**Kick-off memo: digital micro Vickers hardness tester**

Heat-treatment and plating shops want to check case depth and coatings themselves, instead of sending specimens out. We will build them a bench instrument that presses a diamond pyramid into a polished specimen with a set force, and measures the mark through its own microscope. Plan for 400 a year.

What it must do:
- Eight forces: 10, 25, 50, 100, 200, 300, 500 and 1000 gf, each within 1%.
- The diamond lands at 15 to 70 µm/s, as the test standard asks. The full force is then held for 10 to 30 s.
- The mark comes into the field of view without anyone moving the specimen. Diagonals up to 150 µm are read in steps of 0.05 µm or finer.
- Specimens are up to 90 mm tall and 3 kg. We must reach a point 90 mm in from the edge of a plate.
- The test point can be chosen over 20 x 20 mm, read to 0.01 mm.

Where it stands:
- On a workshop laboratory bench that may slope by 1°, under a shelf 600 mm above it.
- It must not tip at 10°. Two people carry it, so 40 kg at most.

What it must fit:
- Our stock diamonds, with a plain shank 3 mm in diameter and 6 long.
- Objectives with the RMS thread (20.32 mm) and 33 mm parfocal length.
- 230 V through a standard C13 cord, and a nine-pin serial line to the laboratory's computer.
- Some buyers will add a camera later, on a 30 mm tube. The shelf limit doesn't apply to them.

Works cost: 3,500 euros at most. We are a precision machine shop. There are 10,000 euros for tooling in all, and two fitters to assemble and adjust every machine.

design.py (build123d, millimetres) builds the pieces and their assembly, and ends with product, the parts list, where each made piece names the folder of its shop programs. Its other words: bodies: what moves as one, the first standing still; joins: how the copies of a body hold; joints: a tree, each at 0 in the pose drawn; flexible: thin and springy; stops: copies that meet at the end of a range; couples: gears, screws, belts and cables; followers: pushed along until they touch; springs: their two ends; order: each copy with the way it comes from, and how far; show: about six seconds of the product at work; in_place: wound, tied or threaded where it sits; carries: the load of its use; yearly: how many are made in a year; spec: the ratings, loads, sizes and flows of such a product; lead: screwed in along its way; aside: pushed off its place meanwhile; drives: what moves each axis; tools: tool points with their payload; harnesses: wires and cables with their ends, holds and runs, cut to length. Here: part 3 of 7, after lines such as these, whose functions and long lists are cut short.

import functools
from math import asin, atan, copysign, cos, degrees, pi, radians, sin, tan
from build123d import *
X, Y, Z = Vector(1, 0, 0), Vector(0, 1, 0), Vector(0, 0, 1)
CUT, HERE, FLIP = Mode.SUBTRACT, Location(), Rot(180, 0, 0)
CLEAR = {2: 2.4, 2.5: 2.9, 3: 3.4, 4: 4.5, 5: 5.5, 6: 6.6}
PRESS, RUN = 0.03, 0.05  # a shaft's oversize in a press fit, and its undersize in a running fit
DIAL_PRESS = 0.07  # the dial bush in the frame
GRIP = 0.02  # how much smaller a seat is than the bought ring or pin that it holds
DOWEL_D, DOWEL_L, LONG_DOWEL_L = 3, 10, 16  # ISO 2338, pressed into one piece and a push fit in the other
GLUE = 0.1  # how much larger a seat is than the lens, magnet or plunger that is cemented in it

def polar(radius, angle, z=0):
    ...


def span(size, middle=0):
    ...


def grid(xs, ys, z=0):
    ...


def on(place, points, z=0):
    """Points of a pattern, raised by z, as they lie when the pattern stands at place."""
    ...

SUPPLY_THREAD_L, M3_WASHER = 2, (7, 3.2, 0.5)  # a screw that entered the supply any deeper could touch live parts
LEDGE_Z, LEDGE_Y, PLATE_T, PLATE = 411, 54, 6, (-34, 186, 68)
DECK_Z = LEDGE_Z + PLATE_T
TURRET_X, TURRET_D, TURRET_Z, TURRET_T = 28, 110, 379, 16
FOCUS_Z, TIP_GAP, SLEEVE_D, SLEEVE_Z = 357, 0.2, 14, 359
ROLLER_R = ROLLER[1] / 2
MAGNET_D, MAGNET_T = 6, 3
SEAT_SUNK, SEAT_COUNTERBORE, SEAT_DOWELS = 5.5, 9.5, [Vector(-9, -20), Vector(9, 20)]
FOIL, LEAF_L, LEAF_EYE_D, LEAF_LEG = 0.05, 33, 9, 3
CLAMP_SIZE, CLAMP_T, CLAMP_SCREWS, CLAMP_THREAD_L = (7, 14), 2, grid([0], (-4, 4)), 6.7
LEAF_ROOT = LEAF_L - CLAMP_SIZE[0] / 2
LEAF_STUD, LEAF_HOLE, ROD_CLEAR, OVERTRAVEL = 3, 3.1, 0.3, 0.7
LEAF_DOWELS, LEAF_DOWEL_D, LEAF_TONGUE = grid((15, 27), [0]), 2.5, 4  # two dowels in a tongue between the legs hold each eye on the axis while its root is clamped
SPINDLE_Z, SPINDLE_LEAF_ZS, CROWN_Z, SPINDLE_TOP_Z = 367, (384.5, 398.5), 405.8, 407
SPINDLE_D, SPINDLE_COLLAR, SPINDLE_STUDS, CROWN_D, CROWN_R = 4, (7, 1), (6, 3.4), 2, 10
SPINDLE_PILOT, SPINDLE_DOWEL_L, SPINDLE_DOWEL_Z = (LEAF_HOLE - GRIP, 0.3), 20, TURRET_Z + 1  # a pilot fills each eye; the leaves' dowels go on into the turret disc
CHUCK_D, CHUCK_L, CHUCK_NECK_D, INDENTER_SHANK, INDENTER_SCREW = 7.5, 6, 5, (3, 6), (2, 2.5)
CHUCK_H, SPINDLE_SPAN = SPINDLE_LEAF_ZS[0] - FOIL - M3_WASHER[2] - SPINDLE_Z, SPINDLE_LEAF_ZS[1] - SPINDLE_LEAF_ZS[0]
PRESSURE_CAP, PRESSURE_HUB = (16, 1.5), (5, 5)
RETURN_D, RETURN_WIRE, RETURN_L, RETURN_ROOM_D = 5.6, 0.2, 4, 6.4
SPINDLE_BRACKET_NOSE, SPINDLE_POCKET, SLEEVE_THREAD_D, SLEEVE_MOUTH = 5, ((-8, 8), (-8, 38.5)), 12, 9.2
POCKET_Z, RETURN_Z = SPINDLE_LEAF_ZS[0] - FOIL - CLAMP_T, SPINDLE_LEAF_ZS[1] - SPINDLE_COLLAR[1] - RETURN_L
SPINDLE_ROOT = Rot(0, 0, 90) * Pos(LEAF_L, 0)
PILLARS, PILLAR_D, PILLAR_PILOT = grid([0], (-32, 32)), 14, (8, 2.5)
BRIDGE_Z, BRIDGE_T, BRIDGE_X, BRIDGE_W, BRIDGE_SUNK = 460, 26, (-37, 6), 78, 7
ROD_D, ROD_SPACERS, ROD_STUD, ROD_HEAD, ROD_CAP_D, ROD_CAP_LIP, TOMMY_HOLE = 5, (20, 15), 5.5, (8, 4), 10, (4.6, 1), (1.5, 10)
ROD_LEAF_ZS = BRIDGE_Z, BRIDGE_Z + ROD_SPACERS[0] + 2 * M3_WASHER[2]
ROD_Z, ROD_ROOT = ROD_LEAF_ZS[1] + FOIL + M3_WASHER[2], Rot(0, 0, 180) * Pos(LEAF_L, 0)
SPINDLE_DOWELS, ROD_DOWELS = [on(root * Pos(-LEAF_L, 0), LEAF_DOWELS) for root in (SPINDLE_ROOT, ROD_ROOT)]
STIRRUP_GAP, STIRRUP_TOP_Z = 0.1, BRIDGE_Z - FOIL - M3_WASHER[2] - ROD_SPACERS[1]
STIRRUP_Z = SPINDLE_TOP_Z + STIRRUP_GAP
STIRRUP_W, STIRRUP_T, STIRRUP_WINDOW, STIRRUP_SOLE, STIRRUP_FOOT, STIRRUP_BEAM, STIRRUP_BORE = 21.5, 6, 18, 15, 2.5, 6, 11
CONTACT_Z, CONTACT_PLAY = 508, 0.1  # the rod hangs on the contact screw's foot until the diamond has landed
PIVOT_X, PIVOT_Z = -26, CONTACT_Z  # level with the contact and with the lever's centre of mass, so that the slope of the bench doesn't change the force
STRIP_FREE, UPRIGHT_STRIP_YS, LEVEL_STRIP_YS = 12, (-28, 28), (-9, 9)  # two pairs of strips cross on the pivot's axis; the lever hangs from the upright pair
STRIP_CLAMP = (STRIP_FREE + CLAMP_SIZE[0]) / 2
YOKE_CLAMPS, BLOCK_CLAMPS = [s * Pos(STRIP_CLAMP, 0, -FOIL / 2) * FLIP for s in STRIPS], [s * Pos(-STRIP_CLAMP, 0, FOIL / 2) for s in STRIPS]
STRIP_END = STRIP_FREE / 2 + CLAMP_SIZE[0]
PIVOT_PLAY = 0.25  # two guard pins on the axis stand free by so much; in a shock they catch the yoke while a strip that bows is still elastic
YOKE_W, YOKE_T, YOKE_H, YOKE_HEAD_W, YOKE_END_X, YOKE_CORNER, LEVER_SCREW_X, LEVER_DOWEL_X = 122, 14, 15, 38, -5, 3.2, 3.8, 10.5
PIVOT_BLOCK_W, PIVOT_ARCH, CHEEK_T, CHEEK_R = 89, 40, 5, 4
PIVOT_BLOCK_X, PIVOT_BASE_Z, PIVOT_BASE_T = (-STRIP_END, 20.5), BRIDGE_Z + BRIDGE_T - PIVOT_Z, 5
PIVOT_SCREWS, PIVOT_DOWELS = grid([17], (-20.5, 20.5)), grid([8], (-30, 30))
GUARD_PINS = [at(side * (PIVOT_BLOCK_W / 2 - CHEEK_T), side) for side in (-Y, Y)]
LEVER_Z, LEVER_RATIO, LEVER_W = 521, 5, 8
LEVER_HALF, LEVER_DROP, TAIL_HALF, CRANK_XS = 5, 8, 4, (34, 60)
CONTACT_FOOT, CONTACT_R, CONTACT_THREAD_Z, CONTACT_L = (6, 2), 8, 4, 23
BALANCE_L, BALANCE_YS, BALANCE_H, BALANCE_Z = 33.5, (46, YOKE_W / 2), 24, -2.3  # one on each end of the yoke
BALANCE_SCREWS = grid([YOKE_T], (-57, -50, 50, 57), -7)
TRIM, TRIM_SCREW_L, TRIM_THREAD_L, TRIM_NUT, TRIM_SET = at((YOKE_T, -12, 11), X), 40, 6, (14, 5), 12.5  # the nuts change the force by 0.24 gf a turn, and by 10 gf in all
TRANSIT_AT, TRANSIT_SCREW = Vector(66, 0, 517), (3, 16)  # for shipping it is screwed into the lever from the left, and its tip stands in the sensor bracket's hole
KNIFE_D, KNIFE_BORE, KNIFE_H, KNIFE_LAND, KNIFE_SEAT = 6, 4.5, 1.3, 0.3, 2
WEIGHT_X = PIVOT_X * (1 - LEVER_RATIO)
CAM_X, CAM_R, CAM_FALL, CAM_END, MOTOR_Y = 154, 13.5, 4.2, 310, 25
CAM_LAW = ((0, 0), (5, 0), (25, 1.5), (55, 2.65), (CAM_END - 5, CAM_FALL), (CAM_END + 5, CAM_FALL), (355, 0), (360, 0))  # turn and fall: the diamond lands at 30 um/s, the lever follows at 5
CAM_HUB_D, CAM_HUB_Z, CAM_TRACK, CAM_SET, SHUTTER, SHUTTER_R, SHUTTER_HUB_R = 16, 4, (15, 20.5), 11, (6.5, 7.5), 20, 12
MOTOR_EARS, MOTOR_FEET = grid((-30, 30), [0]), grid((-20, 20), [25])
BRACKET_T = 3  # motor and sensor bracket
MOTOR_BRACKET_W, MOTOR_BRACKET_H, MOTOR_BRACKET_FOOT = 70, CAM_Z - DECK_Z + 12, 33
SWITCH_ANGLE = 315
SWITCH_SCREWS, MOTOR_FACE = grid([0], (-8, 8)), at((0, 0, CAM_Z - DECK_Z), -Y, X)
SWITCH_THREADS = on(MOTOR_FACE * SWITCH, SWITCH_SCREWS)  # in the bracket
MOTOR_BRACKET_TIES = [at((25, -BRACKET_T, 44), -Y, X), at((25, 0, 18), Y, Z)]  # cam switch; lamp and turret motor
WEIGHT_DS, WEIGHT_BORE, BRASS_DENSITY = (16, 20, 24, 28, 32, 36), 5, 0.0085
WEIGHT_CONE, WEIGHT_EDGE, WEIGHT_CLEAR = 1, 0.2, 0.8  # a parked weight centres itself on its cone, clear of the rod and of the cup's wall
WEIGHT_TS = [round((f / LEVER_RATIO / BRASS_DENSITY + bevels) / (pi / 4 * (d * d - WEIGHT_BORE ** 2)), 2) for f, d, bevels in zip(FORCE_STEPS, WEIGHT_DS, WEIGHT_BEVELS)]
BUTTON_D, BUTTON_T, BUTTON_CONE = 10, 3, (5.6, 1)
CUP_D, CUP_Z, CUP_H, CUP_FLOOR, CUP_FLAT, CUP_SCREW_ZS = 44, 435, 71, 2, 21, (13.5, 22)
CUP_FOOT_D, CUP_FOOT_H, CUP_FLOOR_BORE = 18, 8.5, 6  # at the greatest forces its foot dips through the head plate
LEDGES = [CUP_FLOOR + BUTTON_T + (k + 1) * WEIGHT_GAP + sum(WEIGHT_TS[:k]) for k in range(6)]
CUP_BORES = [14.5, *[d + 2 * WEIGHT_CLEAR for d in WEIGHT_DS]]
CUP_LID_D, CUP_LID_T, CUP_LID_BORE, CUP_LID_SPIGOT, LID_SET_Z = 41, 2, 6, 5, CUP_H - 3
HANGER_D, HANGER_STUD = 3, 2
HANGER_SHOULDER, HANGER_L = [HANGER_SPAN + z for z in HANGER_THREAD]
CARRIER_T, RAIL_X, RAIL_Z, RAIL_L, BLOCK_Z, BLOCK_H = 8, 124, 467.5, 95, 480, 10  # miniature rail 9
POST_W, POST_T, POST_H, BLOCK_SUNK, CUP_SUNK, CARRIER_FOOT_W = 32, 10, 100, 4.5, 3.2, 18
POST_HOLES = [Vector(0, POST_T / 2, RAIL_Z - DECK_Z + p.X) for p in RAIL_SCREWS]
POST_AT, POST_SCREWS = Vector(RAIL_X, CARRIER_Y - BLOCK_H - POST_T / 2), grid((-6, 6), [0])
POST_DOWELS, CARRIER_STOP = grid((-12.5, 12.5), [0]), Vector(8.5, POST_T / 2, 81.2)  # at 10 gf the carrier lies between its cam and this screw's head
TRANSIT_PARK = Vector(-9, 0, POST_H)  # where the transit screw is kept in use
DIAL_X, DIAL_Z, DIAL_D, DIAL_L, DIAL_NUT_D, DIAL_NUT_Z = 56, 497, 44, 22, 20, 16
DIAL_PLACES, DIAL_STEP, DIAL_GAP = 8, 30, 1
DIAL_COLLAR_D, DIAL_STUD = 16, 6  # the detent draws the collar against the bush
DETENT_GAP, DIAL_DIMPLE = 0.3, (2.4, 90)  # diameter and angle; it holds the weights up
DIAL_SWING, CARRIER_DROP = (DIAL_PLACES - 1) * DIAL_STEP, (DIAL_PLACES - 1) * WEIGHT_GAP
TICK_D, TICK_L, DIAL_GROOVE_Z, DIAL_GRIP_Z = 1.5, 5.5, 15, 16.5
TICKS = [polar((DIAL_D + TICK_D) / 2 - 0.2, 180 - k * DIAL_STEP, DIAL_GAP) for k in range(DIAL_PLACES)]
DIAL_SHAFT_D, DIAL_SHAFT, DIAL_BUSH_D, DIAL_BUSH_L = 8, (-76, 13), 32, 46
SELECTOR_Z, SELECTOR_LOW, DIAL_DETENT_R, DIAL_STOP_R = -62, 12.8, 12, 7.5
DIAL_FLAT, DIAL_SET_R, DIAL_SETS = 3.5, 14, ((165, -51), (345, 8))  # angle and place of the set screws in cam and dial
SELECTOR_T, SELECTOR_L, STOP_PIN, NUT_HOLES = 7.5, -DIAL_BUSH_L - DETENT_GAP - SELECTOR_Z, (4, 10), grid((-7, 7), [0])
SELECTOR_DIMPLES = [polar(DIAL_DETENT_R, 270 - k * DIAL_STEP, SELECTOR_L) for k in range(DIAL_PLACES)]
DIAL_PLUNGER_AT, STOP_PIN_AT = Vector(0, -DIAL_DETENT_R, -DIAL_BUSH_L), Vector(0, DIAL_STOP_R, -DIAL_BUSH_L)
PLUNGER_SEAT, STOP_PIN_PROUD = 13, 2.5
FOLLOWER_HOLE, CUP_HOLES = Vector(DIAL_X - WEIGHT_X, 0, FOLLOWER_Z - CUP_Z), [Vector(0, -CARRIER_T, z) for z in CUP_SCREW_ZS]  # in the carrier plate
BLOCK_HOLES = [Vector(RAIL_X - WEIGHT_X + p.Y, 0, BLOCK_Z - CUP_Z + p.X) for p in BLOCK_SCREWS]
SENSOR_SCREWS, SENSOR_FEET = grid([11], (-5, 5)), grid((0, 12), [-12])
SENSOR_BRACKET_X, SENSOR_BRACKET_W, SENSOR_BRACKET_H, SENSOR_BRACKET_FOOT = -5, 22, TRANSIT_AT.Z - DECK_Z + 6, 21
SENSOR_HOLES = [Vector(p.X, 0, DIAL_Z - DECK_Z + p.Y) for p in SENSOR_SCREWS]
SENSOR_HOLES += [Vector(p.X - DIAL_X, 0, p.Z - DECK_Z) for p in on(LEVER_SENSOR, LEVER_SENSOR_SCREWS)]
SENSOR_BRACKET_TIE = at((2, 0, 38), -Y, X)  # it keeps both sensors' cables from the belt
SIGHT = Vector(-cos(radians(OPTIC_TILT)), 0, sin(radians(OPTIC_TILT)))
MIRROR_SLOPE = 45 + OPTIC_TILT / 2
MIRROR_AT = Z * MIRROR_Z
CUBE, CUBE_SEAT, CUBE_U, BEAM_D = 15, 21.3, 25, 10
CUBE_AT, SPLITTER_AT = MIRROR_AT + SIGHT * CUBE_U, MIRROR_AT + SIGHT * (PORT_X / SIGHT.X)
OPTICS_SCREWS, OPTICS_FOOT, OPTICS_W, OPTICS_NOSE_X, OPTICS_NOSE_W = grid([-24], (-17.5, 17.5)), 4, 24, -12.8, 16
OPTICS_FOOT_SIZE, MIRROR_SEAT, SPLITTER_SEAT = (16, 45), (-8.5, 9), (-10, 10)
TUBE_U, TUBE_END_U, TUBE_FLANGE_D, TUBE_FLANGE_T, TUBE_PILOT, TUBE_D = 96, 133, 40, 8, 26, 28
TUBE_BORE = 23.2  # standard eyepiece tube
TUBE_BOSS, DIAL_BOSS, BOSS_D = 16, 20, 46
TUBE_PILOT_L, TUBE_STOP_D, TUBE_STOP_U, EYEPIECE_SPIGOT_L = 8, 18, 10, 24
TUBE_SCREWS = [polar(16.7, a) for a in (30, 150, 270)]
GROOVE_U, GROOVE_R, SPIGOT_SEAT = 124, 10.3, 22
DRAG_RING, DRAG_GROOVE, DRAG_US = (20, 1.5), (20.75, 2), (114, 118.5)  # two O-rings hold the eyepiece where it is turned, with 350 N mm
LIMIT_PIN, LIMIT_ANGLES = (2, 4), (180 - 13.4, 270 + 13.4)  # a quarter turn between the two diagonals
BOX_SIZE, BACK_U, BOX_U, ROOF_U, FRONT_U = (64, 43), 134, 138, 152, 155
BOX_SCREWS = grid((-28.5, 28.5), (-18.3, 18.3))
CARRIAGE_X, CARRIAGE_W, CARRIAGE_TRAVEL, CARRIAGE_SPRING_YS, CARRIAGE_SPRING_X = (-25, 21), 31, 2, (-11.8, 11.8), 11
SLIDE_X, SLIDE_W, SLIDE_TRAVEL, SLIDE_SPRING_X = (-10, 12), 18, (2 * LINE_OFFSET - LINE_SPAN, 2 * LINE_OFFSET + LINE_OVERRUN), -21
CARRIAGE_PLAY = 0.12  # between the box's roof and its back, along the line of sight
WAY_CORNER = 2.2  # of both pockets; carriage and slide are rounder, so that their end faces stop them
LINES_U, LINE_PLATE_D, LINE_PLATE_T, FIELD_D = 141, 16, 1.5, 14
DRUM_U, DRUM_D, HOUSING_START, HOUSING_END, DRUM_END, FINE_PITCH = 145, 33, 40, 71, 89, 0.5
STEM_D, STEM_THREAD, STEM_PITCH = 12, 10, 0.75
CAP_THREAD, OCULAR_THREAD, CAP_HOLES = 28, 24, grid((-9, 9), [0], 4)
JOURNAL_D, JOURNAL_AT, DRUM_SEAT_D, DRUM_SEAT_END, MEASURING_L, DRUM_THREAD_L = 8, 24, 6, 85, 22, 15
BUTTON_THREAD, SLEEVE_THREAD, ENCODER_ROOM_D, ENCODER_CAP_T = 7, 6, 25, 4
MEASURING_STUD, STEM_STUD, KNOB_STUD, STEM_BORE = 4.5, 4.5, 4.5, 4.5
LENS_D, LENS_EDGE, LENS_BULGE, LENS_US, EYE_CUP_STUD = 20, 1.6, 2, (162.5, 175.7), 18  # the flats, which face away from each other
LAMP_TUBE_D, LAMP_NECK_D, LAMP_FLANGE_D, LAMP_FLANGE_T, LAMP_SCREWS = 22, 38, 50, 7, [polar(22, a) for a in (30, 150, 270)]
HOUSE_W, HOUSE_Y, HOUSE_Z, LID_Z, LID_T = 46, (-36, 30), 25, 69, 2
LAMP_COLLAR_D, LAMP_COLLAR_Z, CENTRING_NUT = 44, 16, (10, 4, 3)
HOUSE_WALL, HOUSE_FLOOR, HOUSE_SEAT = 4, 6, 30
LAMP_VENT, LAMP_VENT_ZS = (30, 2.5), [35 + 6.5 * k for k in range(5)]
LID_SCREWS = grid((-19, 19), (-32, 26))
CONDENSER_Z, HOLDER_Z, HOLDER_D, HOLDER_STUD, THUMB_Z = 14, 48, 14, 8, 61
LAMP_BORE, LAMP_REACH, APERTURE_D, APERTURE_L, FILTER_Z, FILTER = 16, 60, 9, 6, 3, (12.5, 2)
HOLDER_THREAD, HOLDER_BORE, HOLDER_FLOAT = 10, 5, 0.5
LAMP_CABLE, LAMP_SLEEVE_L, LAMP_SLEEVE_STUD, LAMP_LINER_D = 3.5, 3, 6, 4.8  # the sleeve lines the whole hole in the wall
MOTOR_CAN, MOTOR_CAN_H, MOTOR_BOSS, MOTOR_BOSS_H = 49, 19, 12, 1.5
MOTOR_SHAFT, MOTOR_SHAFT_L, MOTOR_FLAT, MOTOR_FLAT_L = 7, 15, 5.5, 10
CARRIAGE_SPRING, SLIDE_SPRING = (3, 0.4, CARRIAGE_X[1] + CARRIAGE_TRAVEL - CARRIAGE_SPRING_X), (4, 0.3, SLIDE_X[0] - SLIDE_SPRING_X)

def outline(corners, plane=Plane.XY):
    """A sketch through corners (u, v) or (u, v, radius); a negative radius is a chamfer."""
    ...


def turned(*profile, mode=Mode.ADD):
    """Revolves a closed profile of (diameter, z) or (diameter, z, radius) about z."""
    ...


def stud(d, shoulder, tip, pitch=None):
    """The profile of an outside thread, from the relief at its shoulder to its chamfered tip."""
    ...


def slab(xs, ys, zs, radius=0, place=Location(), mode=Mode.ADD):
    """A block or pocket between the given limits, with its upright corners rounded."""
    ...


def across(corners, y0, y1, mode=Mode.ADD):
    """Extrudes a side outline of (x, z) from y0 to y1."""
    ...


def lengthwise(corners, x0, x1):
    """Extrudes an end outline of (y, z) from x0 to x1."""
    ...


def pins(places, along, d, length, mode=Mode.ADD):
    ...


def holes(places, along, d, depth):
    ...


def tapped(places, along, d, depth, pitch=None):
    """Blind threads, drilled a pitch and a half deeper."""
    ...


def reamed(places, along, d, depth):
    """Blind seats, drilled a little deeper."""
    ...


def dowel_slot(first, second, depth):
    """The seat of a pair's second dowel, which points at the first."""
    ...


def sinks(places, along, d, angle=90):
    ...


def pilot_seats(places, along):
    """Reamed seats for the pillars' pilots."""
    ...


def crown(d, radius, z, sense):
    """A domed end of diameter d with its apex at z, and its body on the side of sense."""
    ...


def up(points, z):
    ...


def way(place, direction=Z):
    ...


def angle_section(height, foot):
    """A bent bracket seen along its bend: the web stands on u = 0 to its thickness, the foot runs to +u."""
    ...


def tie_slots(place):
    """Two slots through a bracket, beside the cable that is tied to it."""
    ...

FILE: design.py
# Load train

def make_guide_leaf():  # x from its eye to its root
    (long, wide), eye, tongue = CLAMP_SIZE, LEAF_EYE_D / 2, LEAF_TONGUE / 2
    side = [(-eye, eye, 4), (eye, eye), (LEAF_ROOT, wide / 2), (LEAF_ROOT + long, wide / 2, 1)]
    window = [(eye, eye - LEAF_LEG, 1), (LEAF_ROOT, wide / 2 - LEAF_LEG, 0.8), (LEAF_ROOT, tongue, 0.8), (LEAF_DOWELS[0].X - tongue, tongue, 1.8)]
    with BuildPart() as leaf:
        for half, mode in ((side, Mode.ADD), (window, CUT)):
            extrude(outline([(x, -s * y, *r) for s in (1, -1) for x, y, *r in half[::s]]), FOIL, dir=Z, mode=mode)
        holes([(0, 0, 0)], Z, LEAF_HOLE, FOIL)
        holes(LEAF_DOWELS, Z, LEAF_DOWEL_D + GRIP, FOIL)
        holes(on(X * LEAF_L, CLAMP_SCREWS), Z, CLEAR[2.5], FOIL)
    return leaf.part


def make_pivot_strip():
    with BuildPart() as strip:
        slab(span(STRIP_FREE + 2 * CLAMP_SIZE[0]), span(CLAMP_SIZE[1]), (0, FOIL), 1)
        holes([p for s in (-1, 1) for p in on(X * s * STRIP_CLAMP, CLAMP_SCREWS)], Z, CLEAR[2.5], FOIL)
    return strip.part


def make_leaf_clamp():
    with BuildPart() as clamp:
        slab(*map(span, CLAMP_SIZE), (0, CLAMP_T), 0.5)
        holes(CLAMP_SCREWS, Z, CLEAR[2.5], CLAMP_T)
    return clamp.part

def make_spindle_sleeve():  # guards the diamond, and is unscrewed to change it
    shoulder, top = TURRET_Z - SLEEVE_Z, POCKET_Z - SLEEVE_Z
    with BuildPart() as sleeve:
        turned((SLEEVE_MOUTH, 0), (SLEEVE_MOUTH + 1.2, 0), (SLEEVE_D, 2), (SLEEVE_D, shoulder), *stud(SLEEVE_THREAD_D, shoulder, top, FINE_PITCH), (SLEEVE_MOUTH, top))
    return sleeve.part


def make_spindle_bracket():  # z from the lower leaf; its nose seats the spring and stops the spindle both ways
    high, wide, end = SPINDLE_SPAN, span(CLAMP_SIZE[1]), LEAF_ROOT + CLAMP_SIZE[0]
    collar = high - SPINDLE_COLLAR[1]
    with BuildPart() as bracket:
        slab(wide, (-SPINDLE_BRACKET_NOSE, end), (M3_WASHER[2], collar - OVERTRAVEL))
        slab(wide, (LEAF_ROOT, end), (0, high))
        holes([(0, 0, 0)], Z, SPINDLE_D + 2 * ROD_CLEAR, high)
        holes([Z * (collar - RETURN_L)], Z, RETURN_D + 0.1, high)
        holes([Z * (collar - RETURN_L + 0.5)], Z, RETURN_ROOM_D, high)
        holes(on(SPINDLE_ROOT, CLAMP_SCREWS), Z, 2.5, high)
        holes(SPINDLE_DOWELS, Z, LEAF_DOWEL_D - GRIP, high)
    return bracket.part


def make_spindle():  # z from the lower leaf
    (collar, thick), (lower, upper), foot, pin, spigot = SPINDLE_COLLAR, SPINDLE_STUDS, M3_WASHER[2], CROWN_D - RUN, RETURN_D - 2 * RETURN_WIRE - 0.1
    (pilot, proud), high, top = SPINDLE_PILOT, SPINDLE_SPAN, CROWN_Z - SPINDLE_LEAF_ZS[0]
    with BuildPart() as spindle:
        turned((0, foot - lower), *stud(LEAF_STUD, -proud, foot - lower)[::-1], (LEAF_STUD, -proud), (pilot, -proud / 2), (pilot, foot), (SPINDLE_D, foot),
               (SPINDLE_D, high - thick - 0.5), (spigot, high - thick - 0.5), (spigot, high - thick), (collar, high - thick), (collar, high - foot), (pilot, high - foot),
               (pilot, high + proud / 2), (LEAF_STUD, high + proud), *stud(LEAF_STUD, high + proud, high + upper)[:-1], (pin, high + upper), (pin, top - 1), (0, top - 1))
        crown(pin, CROWN_R, top, -1)
    return spindle.part


def make_indenter_holder():  # the indenter is turned square to the lines in it, then clamped
    with BuildPart() as holder:
        turned((0, 0), (CHUCK_D, 0, -0.2), (CHUCK_D, CHUCK_L), (CHUCK_NECK_D, CHUCK_L + 1), (CHUCK_NECK_D, CHUCK_H), (0, CHUCK_H))
        reamed([(0, 0, 0)], Z, INDENTER_SHANK[0], INDENTER_SHANK[1] + 0.5)
        tapped([Z * CHUCK_H], -Z, LEAF_STUD, SPINDLE_STUDS[0])
        holes([Z * CHUCK_L / 2], -X, INDENTER_SCREW[0], CHUCK_D)
    return holder.part


def make_pressure_cap():  # rocks on the spindle's crown, so that the stirrup's ring loads it on its axis; z from the crown
    (d, thick), (hub, high), top = PRESSURE_CAP, PRESSURE_HUB, SPINDLE_TOP_Z - CROWN_Z
    with BuildPart() as cap:
        turned((0, 0), (CROWN_D, 0), (CROWN_D, top - high), (hub, top - high, -0.3), (hub, top - thick), (d, top - thick), (d, top - 0.5), (d - 1.5, top), (0, top))
    return cap.part


def make_stirrup():  # carries the force round the fold mirror, and lets the light through its foot
    high = STIRRUP_TOP_Z - STIRRUP_Z
    with BuildPart() as stirrup:
        slab(span(STIRRUP_T), span(STIRRUP_W), (0, high))
        chamfer(stirrup.edges().filter_by(Axis.X).group_by(Axis.Z)[-1], 5)
        slab(span(STIRRUP_SOLE), span(STIRRUP_W), (0, STIRRUP_FOOT))
        slab(span(STIRRUP_WINDOW), (STIRRUP_FOOT, high - STIRRUP_BEAM), span(STIRRUP_T), 3.2, Location(Plane.YZ), CUT)
        holes([(0, 0, 0)], Z, STIRRUP_BORE, STIRRUP_FOOT)
        holes([Z * high], -Z, LEAF_STUD, STIRRUP_BEAM)
    return stirrup.part


def make_push_rod():  # its stem clamps both leaves and their spacers against the stirrup
    (head, long), top, end = ROD_HEAD, CONTACT_Z - ROD_Z, STIRRUP_TOP_Z - ROD_STUD - ROD_Z
    collar, thread = top - long, end + ROD_STUD + 2
    with BuildPart() as rod:
        turned((0, end), *stud(LEAF_STUD, thread, end)[::-1], (LEAF_STUD, thread), (LEAF_STUD, 0), (ROD_D, 0), (ROD_D, collar - 1), (ROD_CAP_D, collar - 1), (ROD_CAP_D, collar),
               *stud(head, collar, top, FINE_PITCH), (0, top))
        sinks([Z * end], Z, 1.5, 60)
        holes([(0, -ROD_D / 2, TOMMY_HOLE[1])], Y, TOMMY_HOLE[0], ROD_D)
    return rod.part


def make_rod_cap():  # hangs the push rod on the contact screw's foot; z from the rod's top
    (head, long), (hole, lip), roof = ROD_HEAD, ROD_CAP_LIP, CONTACT_PLAY + CONTACT_FOOT[1]
    with BuildPart() as cap:
        turned((head, -long), (ROD_CAP_D, -long), (ROD_CAP_D, roof + lip, -0.3), (hole, roof + lip), (hole, roof), (head - FINE_PITCH, roof), (head - FINE_PITCH, roof - 1.5 * FINE_PITCH),
               (head, roof - 1.5 * FINE_PITCH))
    return cap.part


def make_pillar():  # its pilots locate the bridge on the head plate
    high, pilot, long = BRIDGE_Z - DECK_Z, PILLAR_PILOT[0] - GRIP, PILLAR_PILOT[1]
    with BuildPart() as pillar:
        turned((0, -long), (pilot, -long, -0.3), (pilot, 0), (PILLAR_D, 0, -0.5), (PILLAR_D, high, -0.5), (pilot, high), (pilot, high + long, -0.3), (0, high + long))
        for end, inward in ((-long, Z), (high + long, -Z)):
            tapped([Z * end], inward, 5, 15)
            sinks([Z * end], inward, 5.6)
    return pillar.part


def make_lever_bracket():  # the bridge; the push rod's leaves lie in its channels
    pad, channel, relief, top = ROD_LEAF_ZS[1] - BRIDGE_Z, span(CLAMP_SIZE[1] + 2), M3_WASHER[2] + OVERTRAVEL, Pos(PIVOT_X, 0, BRIDGE_T)
    with BuildPart() as bracket:
        slab(BRIDGE_X, span(BRIDGE_W), (0, BRIDGE_T), 3)
        slab(BRIDGE_X, channel, (pad, BRIDGE_T), mode=CUT)
        for zs in ((0, relief), (pad - relief, pad)):
            slab((-LEAF_ROOT, BRIDGE_X[1] + 3), channel, zs, 2.2, mode=CUT)
        holes([(0, 0, 0)], Z, ROD_D + 2 * ROD_CLEAR, BRIDGE_T)
        for z, inward in ((0, Z), (pad, -Z)):
            tapped(on(ROD_ROOT, CLAMP_SCREWS, z), inward, 2.5, CLAMP_THREAD_L)
        holes(ROD_DOWELS, Z, LEAF_DOWEL_D - GRIP, BRIDGE_T)
        with Locations(*up(PILLARS, BRIDGE_T)):
            CounterBoreHole(CLEAR[5] / 2, SEAT_COUNTERBORE / 2, BRIDGE_SUNK)
        pilot_seats(PILLARS, Z)
        tapped(on(top, PIVOT_SCREWS), -Z, 3, 8)
        reamed(on(top, PIVOT_DOWELS), -Z, DOWEL_D - GRIP, PLATE_T)
    return bracket.part


def clamp_threads(clamps):
    for clamp in clamps:
        tapped(on(clamp, CLAMP_SCREWS, -FOIL), -way(clamp), 2.5, CLAMP_THREAD_L)


def make_pivot_block():  # about the pivot; its two heads carry the upright strips, the sill between them the level ones, and its cheeks the guard pins
    (front, back), foot, base, face, free = PIVOT_BLOCK_X, PIVOT_BASE_Z, PIVOT_BASE_Z + PIVOT_BASE_T, -FOIL / 2, STRIP_FREE / 2
    with BuildPart() as block:
        across([(front, foot), (back, foot), (back, base), (-free, base), (-free, STRIP_END), (front, STRIP_END)], *span(PIVOT_BLOCK_W))
        slab(PIVOT_BLOCK_X, span(PIVOT_ARCH), (face, STRIP_END), mode=CUT)
        for s in (-1, 1):
            arch, cheek, end = s * PIVOT_ARCH / 2, s * (PIVOT_BLOCK_W / 2 - CHEEK_T), s * PIVOT_BLOCK_W / 2
            side = [(cheek, -CHEEK_R), (end, -CHEEK_R, 3), (end, STRIP_END)]
            lengthwise([*side, (arch, STRIP_END), (arch, free), (cheek, free, 4.2)], -free, face)
            lengthwise([*side, (cheek, STRIP_END)], face, CHEEK_R)
        clamp_threads(BLOCK_CLAMPS)
        for pin in GUARD_PINS:
            holes([pin.position], way(pin), DOWEL_D - GRIP, CHEEK_T)
        holes(up(PIVOT_SCREWS, foot), Z, CLEAR[3], PIVOT_BASE_T)
        holes(up(PIVOT_DOWELS[:1], foot), Z, DOWEL_D, PIVOT_BASE_T)
        dowel_slot(*up(PIVOT_DOWELS, foot), PIVOT_BASE_T)
    return block.part


def make_lever_yoke():  # about the pivot; holds the moving ends of the strips, the lever and its masses
    face, free, floor = FOIL / 2, STRIP_FREE / 2, LEVER_Z - LEVER_HALF - PIVOT_Z
    arch, head, cheek, end = PIVOT_ARCH / 2, YOKE_HEAD_W / 2, PIVOT_BLOCK_W / 2 + PIVOT_PLAY, YOKE_W / 2
    half = [(arch, face, YOKE_CORNER), (arch, -STRIP_END), (end, -STRIP_END), (end, free), (head, free, YOKE_CORNER), (head, YOKE_H)]
    with BuildPart() as yoke:
        lengthwise([(s * y, *rest) for s in (1, -1) for y, *rest in half[::s]], free, YOKE_T)
        slab((face, free), span(YOKE_HEAD_W), (1.5, YOKE_H))
        for s in (-1, 1):
            tip = [(s * end, -STRIP_END), (s * end, free), (s * cheek, free)]
            lengthwise([*tip, (s * cheek, -free, YOKE_CORNER), (s * arch, -free), (s * arch, -STRIP_END)], face, free)
            lengthwise([*tip, (s * cheek, -STRIP_END)], YOKE_END_X, face)
        slab((0, YOKE_T), span(LEVER_W + GRIP), (floor, YOKE_H), mode=CUT)
        clamp_threads(YOKE_CLAMPS)
        for pin in GUARD_PINS:
            holes([pin.position], way(pin), DOWEL_D + 2 * PIVOT_PLAY, end)
        holes([(LEVER_SCREW_X, 0, floor)], -Z, 4, floor)
        reamed([(LEVER_DOWEL_X, 0, floor)], -Z, DOWEL_D - GRIP, LONG_DOWEL_L - 2 * LEVER_HALF)
        holes(BALANCE_SCREWS, -X, CLEAR[3], YOKE_T - YOKE_END_X)
        tapped([TRIM.position], -X, 3, TRIM_THREAD_L + 1)
    return yoke.part


def make_lever():  # x from its pivot, z from the knife edge
    edge, tail = WEIGHT_X - PIVOT_X, CAM_X - PIVOT_X
    with BuildPart() as lever:
        across([(0, -LEVER_HALF), (CRANK_XS[0], -LEVER_HALF, 20), (CRANK_XS[1], -LEVER_DROP), (tail - 22, -LEVER_DROP), (tail - 12, -TAIL_HALF, 8), (tail + ROLLER_R, -TAIL_HALF, 2),
                (tail + ROLLER_R, TAIL_HALF, 2), (tail - 8, TAIL_HALF), (tail - 20, -KNIFE_SEAT, 8), (edge - 14, -KNIFE_SEAT, 20), (CRANK_XS[0] + 2, LEVER_HALF), (0, LEVER_HALF)], *span(LEVER_W))
        holes([(LEVER_SCREW_X, 0, LEVER_HALF)], -Z, CLEAR[4], 2 * LEVER_HALF)
        holes([(LEVER_DOWEL_X, 0, LEVER_HALF)], -Z, DOWEL_D, 2 * LEVER_HALF)
        holes([(tail, -LEVER_W / 2, 0), TRANSIT_AT - (PIVOT_X, LEVER_W / 2, LEVER_Z)], Y, 3, LEVER_W)
        holes([(-PIVOT_X, 0, LEVER_HALF)], -Z, 4, 2 * LEVER_HALF)
        holes([(edge, 0, -KNIFE_SEAT)], -Z, KNIFE_D, LEVER_DROP - KNIFE_SEAT)
    return lever.part


def knife_edge_blank():
    with BuildPart() as blank:
        turned((KNIFE_BORE, -LEVER_DROP), (KNIFE_D + GRIP, -LEVER_DROP, -0.3), (KNIFE_D + GRIP, -KNIFE_SEAT - 0.9), (KNIFE_D - 0.3, -KNIFE_SEAT - 0.9), (KNIFE_D - 0.3, -KNIFE_SEAT),
               (LEVER_W, -KNIFE_SEAT), (LEVER_W, 0), (KNIFE_BORE, 0))
    return blank.part


def make_knife_edge():  # the weight rod hangs on it
    land, foot = KNIFE_LAND / 2, KNIFE_LAND / 2 + KNIFE_H
    with BuildPart() as knife:
        add(knife_edge_blank())
        for s in (-1, 1):
            across([(s * land, 0), (s * foot, -KNIFE_H), (s * LEVER_W, -KNIFE_H), (s * LEVER_W, 0)], -LEVER_W, LEVER_W, CUT)
    return knife.part


def make_contact_screw():  # its crown presses the push rod, and the back of its foot lifts it
    foot, thick = CONTACT_FOOT
    with BuildPart() as screw:
        crown(foot, CONTACT_R, 0, 1)
        turned((0, 1), (foot, 1), (foot, thick), (4, thick), (4, CONTACT_THREAD_Z), *stud(4, CONTACT_THREAD_Z, CONTACT_L), (0, CONTACT_L))
        slab(span(1), span(5), (CONTACT_L - 1.2, CONTACT_L), mode=CUT)
    return screw.part


BALANCE_HOLES = [Vector(0, p.Y - sum(BALANCE_YS) / 2, p.Z - BALANCE_Z) for p in BALANCE_SCREWS[2:]]


def make_balance_mass():  # two bring the lever's centre of mass to its pivot; x from the yoke's face
    with BuildPart() as mass:
        slab((-BALANCE_L, 0), span(BALANCE_YS[1] - BALANCE_YS[0]), span(BALANCE_H))
        tapped(BALANCE_HOLES, -X, 3, 7)
    return mass.part


def make_trim_nut():  # two, locked against each other, trim the bare lever to 10 gf at the tip
    with BuildPart() as nut:
        turned((3, 0), (TRIM_NUT[0], 0, -0.3), (*TRIM_NUT, -0.3), (3, TRIM_NUT[1]))
    return nut.part


def cam_fall(turn):
    """How far the lever's roller has fallen, with the corners of the law eased over ten degrees."""
    near = [(turn + k) % 360 for k in range(-5, 6)]
    return sum(f0 + (f1 - f0) * (t - t0) / (t1 - t0) for t in near for (t0, f0), (t1, f1) in zip(CAM_LAW, CAM_LAW[1:]) if t0 <= t < t1) / len(near)


def cam_point(turn):
    """Where the roller touches the track when the load cam has turned so far."""
    reach = CAM_R + ROLLER_R - cam_fall(turn)
    lean = degrees(atan((cam_fall(turn + 1) - cam_fall(turn - 1)) / radians(2) / reach))
    return polar(reach, 90 + turn) - polar(ROLLER_R, 90 + turn + lean)


def make_load_cam():  # one edge of its shutter enters the switch at rest, the other at the end of the ramp; z from the motor's face
    edges = SWITCH_ANGLE + CAM_END, SWITCH_ANGLE
    with BuildPart() as cam:
        pins([Z * CAM_HUB_Z], Z, CAM_HUB_D, CAM_TRACK[0] - CAM_HUB_Z)
        with BuildSketch(Plane.XY.offset(SHUTTER[0])) as shutter:
            Circle(SHUTTER_R)
            Polygon((0, 0), *[polar(2 * SHUTTER_R, a) for a in edges], align=None, mode=Mode.INTERSECT)
            Circle(SHUTTER_HUB_R)
            fillet([shutter.vertices().sort_by_distance(polar(SHUTTER_HUB_R, a))[0] for a in edges], 3.3)
        extrude(amount=SHUTTER[1] - SHUTTER[0])
        with BuildSketch(Plane.XY.offset(CAM_TRACK[0])):
            with BuildLine():
                Spline(*[cam_point(turn) for turn in range(0, 360, 5)], periodic=True)
            make_face()
        extrude(amount=CAM_TRACK[1] - CAM_TRACK[0])
        hub = cam.edges().filter_by(GeomType.CIRCLE).filter_by(lambda edge: abs(2 * edge.radius - CAM_HUB_D) < 0.01)
        fillet(hub.filter_by_position(Axis.Z, SHUTTER[0] - 0.1, CAM_TRACK[1]), 0.8)
        holes([(0, 0, 0)], Z, MOTOR_SHAFT, CAM_TRACK[1])
        holes([Z * CAM_SET], Y, 4, 9)
    return cam.part


def make_motor_bracket():  # x along the web, z up from the head plate
    with BuildPart() as bracket:
        extrude(outline(angle_section(MOTOR_BRACKET_H, MOTOR_BRACKET_FOOT), Plane((-MOTOR_BRACKET_W / 2, -BRACKET_T, 0), Y, X)), MOTOR_BRACKET_W, dir=X)
        holes([MOTOR_FACE.position], -Y, MOTOR_BOSS + 0.2, BRACKET_T)
        holes(on(MOTOR_FACE, MOTOR_EARS), -Y, CLEAR[4], BRACKET_T)
        holes(SWITCH_THREADS, Y, 3, BRACKET_T)
        holes(MOTOR_FEET, Z, CLEAR[4], BRACKET_T)
        for place in MOTOR_BRACKET_TIES:
            tie_slots(place)
    return bracket.part


# Force selector

def make_weight(k):
    with BuildPart() as weight:
        pins([(0, 0, 0)], Z, WEIGHT_DS[k], WEIGHT_TS[k])
        chamfer(weight.edges().group_by(Axis.Z)[0], WEIGHT_CONE)
        chamfer(weight.edges().group_by(Axis.Z)[-1], WEIGHT_EDGE)
        Hole(WEIGHT_BORE / 2)
    return weight.part


def make_weight_rod():  # 3 g with its two buttons and the nut
    with BuildPart() as rod:
        turned((0, 0), *stud(HANGER_STUD, BUTTON_T, 0)[::-1], (HANGER_D, BUTTON_T), (HANGER_D, HANGER_SHOULDER), *stud(HANGER_STUD, HANGER_SHOULDER, HANGER_L), (0, HANGER_L))
    return rod.part


def make_rod_button():  # the lower one's cone centres the parked rod in the cup's hole, clear of the knife edge
    cone, high = BUTTON_CONE
    with BuildPart() as button:
        turned((HANGER_STUD, -high), (cone - 2 * high, -high), (cone, 0), (BUTTON_D, 0, -0.2), (BUTTON_D, BUTTON_T, -0.2), (HANGER_STUD, BUTTON_T))
    return button.part


def make_weight_cup():  # a conical ledge for each weight
    cones = [(bore, LEDGES[k] + WEIGHT_CONE + (bore - d) / 2) for k, d in enumerate(WEIGHT_DS) for bore in CUP_BORES[k:k + 2]]
    with BuildPart() as cup:
        turned((CUP_FLOOR_BORE, CUP_FLOOR), (CUP_BORES[0], CUP_FLOOR), *cones, (CUP_BORES[-1], CUP_H), (CUP_D, CUP_H), (CUP_D, CUP_FOOT_H, -0.5), (CUP_FOOT_D, CUP_FOOT_H, 1),
               (CUP_FOOT_D, 0, -1), (CUP_FLOOR_BORE, 0))
        slab(span(CUP_D), (-CUP_D, -CUP_FLAT), (0, CUP_H), mode=CUT)
        tapped([(0, -CUP_FLAT, z) for z in CUP_SCREW_ZS], Y, 3, 6.5)
        holes([Z * LID_SET_Z], Y, 3, CUP_D)
    return cup.part


def make_cup_lid():
    spigot = CUP_BORES[-1] - 2 * RUN
    with BuildPart() as lid:
        turned((CUP_LID_BORE, -CUP_LID_SPIGOT), (spigot, -CUP_LID_SPIGOT, -0.4), (spigot, 0), (CUP_LID_D, 0), (CUP_LID_D, CUP_LID_T, -0.5), (CUP_LID_BORE, CUP_LID_T))
    return lid.part


def make_carrier_plate():  # about the cup's foot
    rail, block, (roller, _, high) = RAIL_X - WEIGHT_X, BLOCK_Z - CUP_Z, FOLLOWER_HOLE
    front, back = span(CARRIER_FOOT_W)
    with BuildPart() as plate:
        across([(front, CUP_FOOT_H, 3), (back, CUP_FOOT_H, 3), (rail + 13, block - 14, 5), (rail + 13, block + 14, 5), (0, high + 5, 8), (roller - 6, high + 5, 3),
                (roller - 6, high - 5, 3), (roller + 14, high - 5, 8), (front, high - 16, 8)], -CARRIER_T, 0)
        holes(BLOCK_HOLES, -Y, CLEAR[3], CARRIER_T)
        holes(BLOCK_HOLES, -Y, 6, BLOCK_SUNK)
        holes(CUP_HOLES, Y, CLEAR[3], CARRIER_T)
        holes(CUP_HOLES, Y, 6, CUP_SUNK)
        holes([FOLLOWER_HOLE], -Y, 3, CARRIER_T)
    return plate.part


def make_rail_post():
    with BuildPart() as post:
        slab(span(POST_W), span(POST_T), (0, POST_H))
        tapped(POST_SCREWS, Z, 4, 12)
        reamed(POST_DOWELS, Z, DOWEL_D, DOWEL_L - PLATE_T + 1)
        holes(POST_HOLES, -Y, 3, POST_T)
        holes([CARRIER_STOP], -Y, 4, POST_T)
        tapped([TRANSIT_PARK], -Z, TRANSIT_SCREW[0], TRANSIT_SCREW[1] + 1)
    return post.part


def make_dial():
    angle, z = DIAL_SETS[1]
    with BuildPart() as dial:
        turned((DIAL_SHAFT_D, RUN), (DIAL_COLLAR_D, RUN), (DIAL_COLLAR_D, DIAL_GAP), (DIAL_D, DIAL_GAP, -0.5), (DIAL_D, DIAL_GROOVE_Z), (DIAL_D - 1.5, DIAL_GROOVE_Z),
               (DIAL_D - 1.5, DIAL_GRIP_Z), (DIAL_D, DIAL_GRIP_Z), (DIAL_D, DIAL_L, 2), (DIAL_NUT_D + 0.4, DIAL_L), (DIAL_NUT_D + 0.4, DIAL_NUT_Z),
               (DIAL_STUD + 0.2, DIAL_NUT_Z), (DIAL_STUD + 0.2, DIAL_SHAFT[1]), (DIAL_SHAFT_D, DIAL_SHAFT[1]))
        holes([Z * z], polar(1, angle), 4, DIAL_D)
        holes([polar(DIAL_SET_R, angle, z)], polar(1, angle), CLEAR[4], DIAL_D)
        holes(TICKS, Z, TICK_D, TICK_L)  # one for each force
    return dial.part


def make_dial_nut():
    high = DIAL_L - DIAL_NUT_Z
    with BuildPart() as nut:
        turned((DIAL_STUD, 0), (DIAL_NUT_D, 0, -0.3), (DIAL_NUT_D, high, -0.3), (DIAL_STUD, high))
        holes(NUT_HOLES, Z, 2, high)  # for a pin spanner
    return nut.part


def make_dial_bush():
    with BuildPart() as bush:
        turned((DIAL_SHAFT_D, 0), (DIAL_BUSH_D + 4, 0, -0.3), (DIAL_BUSH_D + 4, -2), (DIAL_BUSH_D + DIAL_PRESS, -2), (DIAL_BUSH_D + DIAL_PRESS, -DIAL_BOSS), (DIAL_BUSH_D - 0.4, -DIAL_BOSS - 1),
               (DIAL_BUSH_D - 0.4, -DIAL_BUSH_L, -0.3), (DIAL_SHAFT_D, -DIAL_BUSH_L))
        holes([DIAL_PLUNGER_AT], Z, 5, PLUNGER_SEAT)
        holes([DIAL_PLUNGER_AT + Z * PLUNGER_SEAT], Z, CLEAR[5], DIAL_BUSH_L)  # the plunger is set from outside
        reamed([STOP_PIN_AT], Z, STOP_PIN[0] - GRIP, STOP_PIN[1] - STOP_PIN_PROUD)
    return bush.part


def make_dial_shaft():  # of non-magnetic steel, for the sensor's magnet
    (start, shoulder), d = DIAL_SHAFT, DIAL_SHAFT_D - RUN
    with BuildPart() as shaft:
        turned((0, start), (d, start, -0.3), (d, shoulder, -0.3), *stud(DIAL_STUD, shoulder, DIAL_L), (0, DIAL_L))
        for angle, z in DIAL_SETS:
            slab((DIAL_FLAT, 5), span(8), span(6, z), place=Rot(0, 0, angle), mode=CUT)
        holes([Z * start], Z, MAGNET_D + GLUE, MAGNET_T / 2)  # seat of the sensor's magnet
    return shaft.part


def selector_point(turn):
    """Where the roller touches the spiral when the dial has been turned so far."""
    reach = SELECTOR_LOW + CARRIER_DROP * (1 - turn / DIAL_SWING)
    lean = degrees(atan(CARRIER_DROP / radians(DIAL_SWING) / reach))
    return polar(reach, 90 - turn) - polar(ROLLER_R, 90 - turn - lean)

def make_selector_cam():
    (angle, z), hub = DIAL_SETS[0], DIAL_BUSH_D - 1
    with BuildPart() as cam:
        with BuildSketch() as plate:
            with BuildLine():
                spiral = Spline(*[selector_point(turn) for turn in range(-5, DIAL_SWING + 6, 10)])
                heel = spiral @ 1 + (spiral % 1) * 20
                Polyline(spiral @ 1, heel, spiral @ 0)
            make_face()
            fillet([plate.vertices().sort_by_distance(corner)[0] for corner in (heel, spiral @ 0)], 1.5)
        extrude(amount=SELECTOR_T)
        turned((0, SELECTOR_T), (hub - 1, SELECTOR_T), (hub - 1, SELECTOR_T + 1.5), (hub, SELECTOR_T + 1.5), (hub, SELECTOR_L, -0.3), (0, SELECTOR_L))
        holes([(0, 0, 0)], Z, DIAL_SHAFT_D, SELECTOR_L)
        holes([Z * (z - SELECTOR_Z)], polar(1, angle), 4, DIAL_BUSH_D)
        sinks(SELECTOR_DIMPLES, -Z, *DIAL_DIMPLE)
        with BuildSketch(Plane.XY.offset(SELECTOR_L)):  # the stop pin's groove
            with BuildLine():
                arc = CenterArc((0, 0), DIAL_STOP_R, 90 - DIAL_SWING, DIAL_SWING)
            SlotArc(arc, STOP_PIN[0] + 0.2)
        extrude(amount=-STOP_PIN_PROUD - 0.2, mode=CUT)
    return cam.part


def make_sensor_bracket():
    with BuildPart() as bracket:
        extrude(outline(angle_section(SENSOR_BRACKET_H, SENSOR_BRACKET_FOOT), Plane((SENSOR_BRACKET_X, BRACKET_T, 0), -Y, -X)), SENSOR_BRACKET_W, dir=X)
        holes(SENSOR_HOLES, Y, 3, BRACKET_T)
        holes([TRANSIT_AT - (DIAL_X, 0, DECK_Z)], Y, CLEAR[3], BRACKET_T)
        holes(SENSOR_FEET, Z, CLEAR[4], BRACKET_T)
        tie_slots(SENSOR_BRACKET_TIE)
    return bracket.part


# Microscope

def make_optics_block():  # a rhomb with the fold mirror on its rear end and the camera splitter on its front
    mirror, cube, splitter = up([MIRROR_AT, CUBE_AT, SPLITTER_AT], -DECK_Z)
    run = 1 / tan(radians(MIRROR_SLOPE))
    rear, front = [[(centre.X - rise * run, centre.Z + rise) for rise in seat] for centre, seat in ((mirror, MIRROR_SEAT), (splitter, SPLITTER_SEAT))]
    with BuildPart() as block:
        across([(PLATE[0], 0), (rear[0][0], 0), *rear, (OPTICS_NOSE_X, rear[1][1], 4.3), (OPTICS_NOSE_X, front[1][1]), *front[::-1]], *span(OPTICS_W))
        for s in (-1, 1):
            slab((OPTICS_NOSE_X, 10), (s * OPTICS_NOSE_W / 2, s * OPTICS_W / 2), (0, 40), mode=CUT)  # the nose reaches into the stirrup
        slab(span(OPTICS_FOOT_SIZE[0], OPTICS_SCREWS[0].X), span(OPTICS_FOOT_SIZE[1]), (0, OPTICS_FOOT))
        holes(OPTICS_SCREWS, Z, CLEAR[4], OPTICS_FOOT)
        holes([mirror - SIGHT * 10], SIGHT, BEAM_D, 100)
        holes([(0, 0, 0), splitter - Z * 8], Z, BEAM_D - 0.5, 25)
        holes([cube - Y * CUBE / 2], Y, CUBE_SEAT, 20)  # centres the cube by its edges
    return block.part


def make_lamp_tube():
    seat, end = APERTURE_L - LAMP_REACH, HOUSE_Z + HOUSE_FLOOR
    with BuildPart() as tube:
        turned((LAMP_BORE - 1, seat), (LAMP_BORE, seat), (LAMP_BORE, -LAMP_REACH), (LAMP_TUBE_D - RUN, -LAMP_REACH, -0.8), (LAMP_TUBE_D - RUN, 0), (LAMP_FLANGE_D, 0, -0.3),
               (LAMP_FLANGE_D, LAMP_FLANGE_T, -0.3), (LAMP_NECK_D, LAMP_FLANGE_T), (LAMP_NECK_D, LAMP_COLLAR_Z), (HOUSE_SEAT - RUN, LAMP_COLLAR_Z), (HOUSE_SEAT - RUN, end, -0.5),
               (LENS_D + GLUE, end), (LENS_D + GLUE, CONDENSER_Z), (LAMP_BORE - 1, CONDENSER_Z))
        holes(LAMP_SCREWS, Z, CLEAR[2.5], LAMP_FLANGE_T)
    return tube.part


def make_aperture_stop():  # trims the beam to the objective's pupil and carries the green filter
    d, seat = LAMP_BORE + 2 * PRESS, FILTER[0] + GLUE
    with BuildPart() as stop:
        turned((APERTURE_D, 0), (d, 0, -0.2), (d, APERTURE_L, -0.5), (seat, APERTURE_L), (seat, FILTER_Z), (APERTURE_D, FILTER_Z))
    return stop.part


def make_lamp_collar():  # the neck's flare; it goes on after the flange's screws
    with BuildPart() as collar:
        turned((HOUSE_SEAT, LAMP_COLLAR_Z, -0.5), (LAMP_NECK_D, LAMP_COLLAR_Z), (LAMP_COLLAR_D, HOUSE_Z - 2), (LAMP_COLLAR_D, HOUSE_Z), (HOUSE_SEAT, HOUSE_Z))
    return collar.part


def make_lamp_house():
    with BuildPart() as house:
        slab(span(HOUSE_W), HOUSE_Y, (HOUSE_Z, LID_Z), 2)
        slab(span(HOUSE_W - 2 * HOUSE_WALL), (HOUSE_Y[0] + HOUSE_WALL, HOUSE_Y[1] - HOUSE_WALL), (HOUSE_Z + HOUSE_FLOOR, LID_Z), 9, mode=CUT)
        holes([Z * HOUSE_Z], Z, HOUSE_SEAT, HOUSE_FLOOR)
        holes([Z * (HOUSE_Z + HOUSE_FLOOR / 2)], -X, 3, HOUSE_W)
        tapped(up(LID_SCREWS, LID_Z), -Z, 2.5, 7)
        holes([Z * THUMB_Z], X, 4, HOUSE_W)
        with BuildSketch(Plane.XZ.offset(-HOUSE_Y[1])), Locations(*grid([0], LAMP_VENT_ZS)):
            SlotOverall(*LAMP_VENT)
        extrude(amount=2 * HOUSE_WALL, mode=CUT)
    return house.part


def make_lamp_lid():
    with BuildPart() as lid:
        slab(span(HOUSE_W), HOUSE_Y, (0, LID_T), 2)
        holes([(0, 0, 0)], Z, HOLDER_THREAD + 2 * HOLDER_FLOAT, LID_T)
        holes(LID_SCREWS, Z, CLEAR[2.5], LID_T)
    return lid.part


def make_lamp_holder():
    shoulder = LID_Z - HOLDER_Z
    with BuildPart() as holder:
        turned((HOLDER_BORE, 0), (HOLDER_D, 0, -0.3), (HOLDER_D, shoulder, -0.3), *stud(HOLDER_THREAD, shoulder, shoulder + HOLDER_STUD, 1), (HOLDER_BORE, shoulder + HOLDER_STUD))
        holes([Z * (shoulder + HOLDER_STUD)], -Z, SLEEVE_THREAD, LAMP_SLEEVE_STUD + 3)
    return holder.part


def make_eyepiece_tube():
    end = TUBE_END_U - TUBE_U
    with BuildPart() as tube:
        turned((TUBE_STOP_D, -TUBE_PILOT_L), (TUBE_PILOT - RUN, -TUBE_PILOT_L, -0.5), (TUBE_PILOT - RUN, 0), (TUBE_FLANGE_D, 0, -0.3), (TUBE_FLANGE_D, TUBE_FLANGE_T, -0.5),
               (TUBE_D, TUBE_FLANGE_T), (TUBE_D, end, -0.3), (TUBE_BORE, end, -0.3), (TUBE_BORE, TUBE_STOP_U), (TUBE_STOP_D, TUBE_STOP_U))
        holes(TUBE_SCREWS, Z, CLEAR[2.5], TUBE_FLANGE_T)
        holes([Z * (GROOVE_U - TUBE_U)], -X, 3, TUBE_D)
    return tube.part


def make_eyepiece_spigot():
    d, collar, (near, far) = TUBE_BORE - RUN, TUBE_END_U - BACK_U, span(3.1, GROOVE_U - BACK_U)
    with BuildPart() as spigot:
        turned((FIELD_D, -EYEPIECE_SPIGOT_L), (d, -EYEPIECE_SPIGOT_L, -0.5), (d, near), (2 * GROOVE_R, near), (2 * GROOVE_R, far), (d, far), (d, collar), (TUBE_D, collar), (TUBE_D, 0),
               (SPIGOT_SEAT + 2 * PRESS, 0), (SPIGOT_SEAT + 2 * PRESS, 3.8, -0.3), (FIELD_D, 3.8))
        for low, high in [span(DRAG_GROOVE[1], u - BACK_U) for u in DRAG_US]:
            turned((DRAG_GROOVE[0], low), (TUBE_D, low), (TUBE_D, high), (DRAG_GROOVE[0], high), mode=CUT)
        for angle in LIMIT_ANGLES:
            holes([Z * (GROOVE_U - BACK_U)], polar(1, angle), LIMIT_PIN[0] - GRIP, TUBE_D)
    return spigot.part


def make_eyepiece_back():
    with BuildPart() as back:
        slab(span(BOX_SIZE[0]), span(BOX_SIZE[1]), (0, BOX_U - BACK_U), 1)
        holes([(0, 0, 0)], Z, SPIGOT_SEAT, BOX_U - BACK_U)
        holes(BOX_SCREWS, Z, CLEAR[2.5], BOX_U - BACK_U)
    return back.part


def make_eyepiece_box():
    axis = Z * (DRUM_U - BOX_U)
    with BuildPart() as box:
        slab(span(BOX_SIZE[0]), span(BOX_SIZE[1]), (0, FRONT_U - BOX_U), 1)
        chamfer(box.edges().group_by(Axis.Z)[-1], 0.5)
        slab((CARRIAGE_X[0] - CARRIAGE_TRAVEL, CARRIAGE_X[1] + CARRIAGE_TRAVEL), span(CARRIAGE_W), (0, ROOF_U - BOX_U), WAY_CORNER, mode=CUT)
        holes([(0, 0, 0)], Z, OCULAR_THREAD, FRONT_U - BOX_U)
        holes([axis], X, STEM_D, BOX_SIZE[0])
        holes([axis], -X, STEM_THREAD, BOX_SIZE[0])
        tapped(BOX_SCREWS, Z, 2.5, 7)
    return box.part


def make_line_carriage():  # carries both lines and the drum; z from the line plane
    low, high, axis = BOX_U - LINES_U + CARRIAGE_PLAY / 2, ROOF_U - LINES_U - CARRIAGE_PLAY / 2, DRUM_U - LINES_U
    with BuildPart() as carriage:
        slab(CARRIAGE_X, span(CARRIAGE_W - RUN), (low, high), WAY_CORNER + 0.3)
        slab((SLIDE_X[0] + SLIDE_TRAVEL[0], SLIDE_X[1] + SLIDE_TRAVEL[1]), span(SLIDE_W), (0, high), WAY_CORNER, mode=CUT)
        holes([(0, 0, 0)], -Z, FIELD_D, 3)
        holes([(0, 0, 0)], -Z, LINE_PLATE_D + GLUE, LINE_PLATE_T + GLUE)
        tapped([(CARRIAGE_X[1], 0, axis)], -X, STEM_THREAD, 8.5, STEM_PITCH)
        holes([(SLIDE_SPRING_X, 0, axis)], X, SLIDE_SPRING[0] + 0.5, 12)
        holes([(CARRIAGE_SPRING_X, y, axis) for y in CARRIAGE_SPRING_YS], X, CARRIAGE_SPRING[0] + 0.3, 12)
    return carriage.part


def make_line_slide():
    with BuildPart() as slide:
        slab(SLIDE_X, span(SLIDE_W - RUN), (RUN / 2, ROOF_U - LINES_U - RUN / 2), WAY_CORNER + 0.3)
        holes([(0, 0, 0)], Z, FIELD_D, 12)
        holes([(0, 0, 0)], Z, LINE_PLATE_D + GLUE, LINE_PLATE_T + GLUE)
        holes([Z * (DRUM_U - LINES_U)], X, 3, SLIDE_X[1])
    return slide.part


def make_measuring_screw():  # fast in the slide, drawn along by the drum's spindle
    with BuildPart() as screw:
        turned((0, MEASURING_L), (4, MEASURING_L, -0.4), (4, 0), *stud(3, 0, -MEASURING_STUD), (0, -MEASURING_STUD))
        sinks([Z * MEASURING_L], -Z, 1.5, 60)
    return screw.part
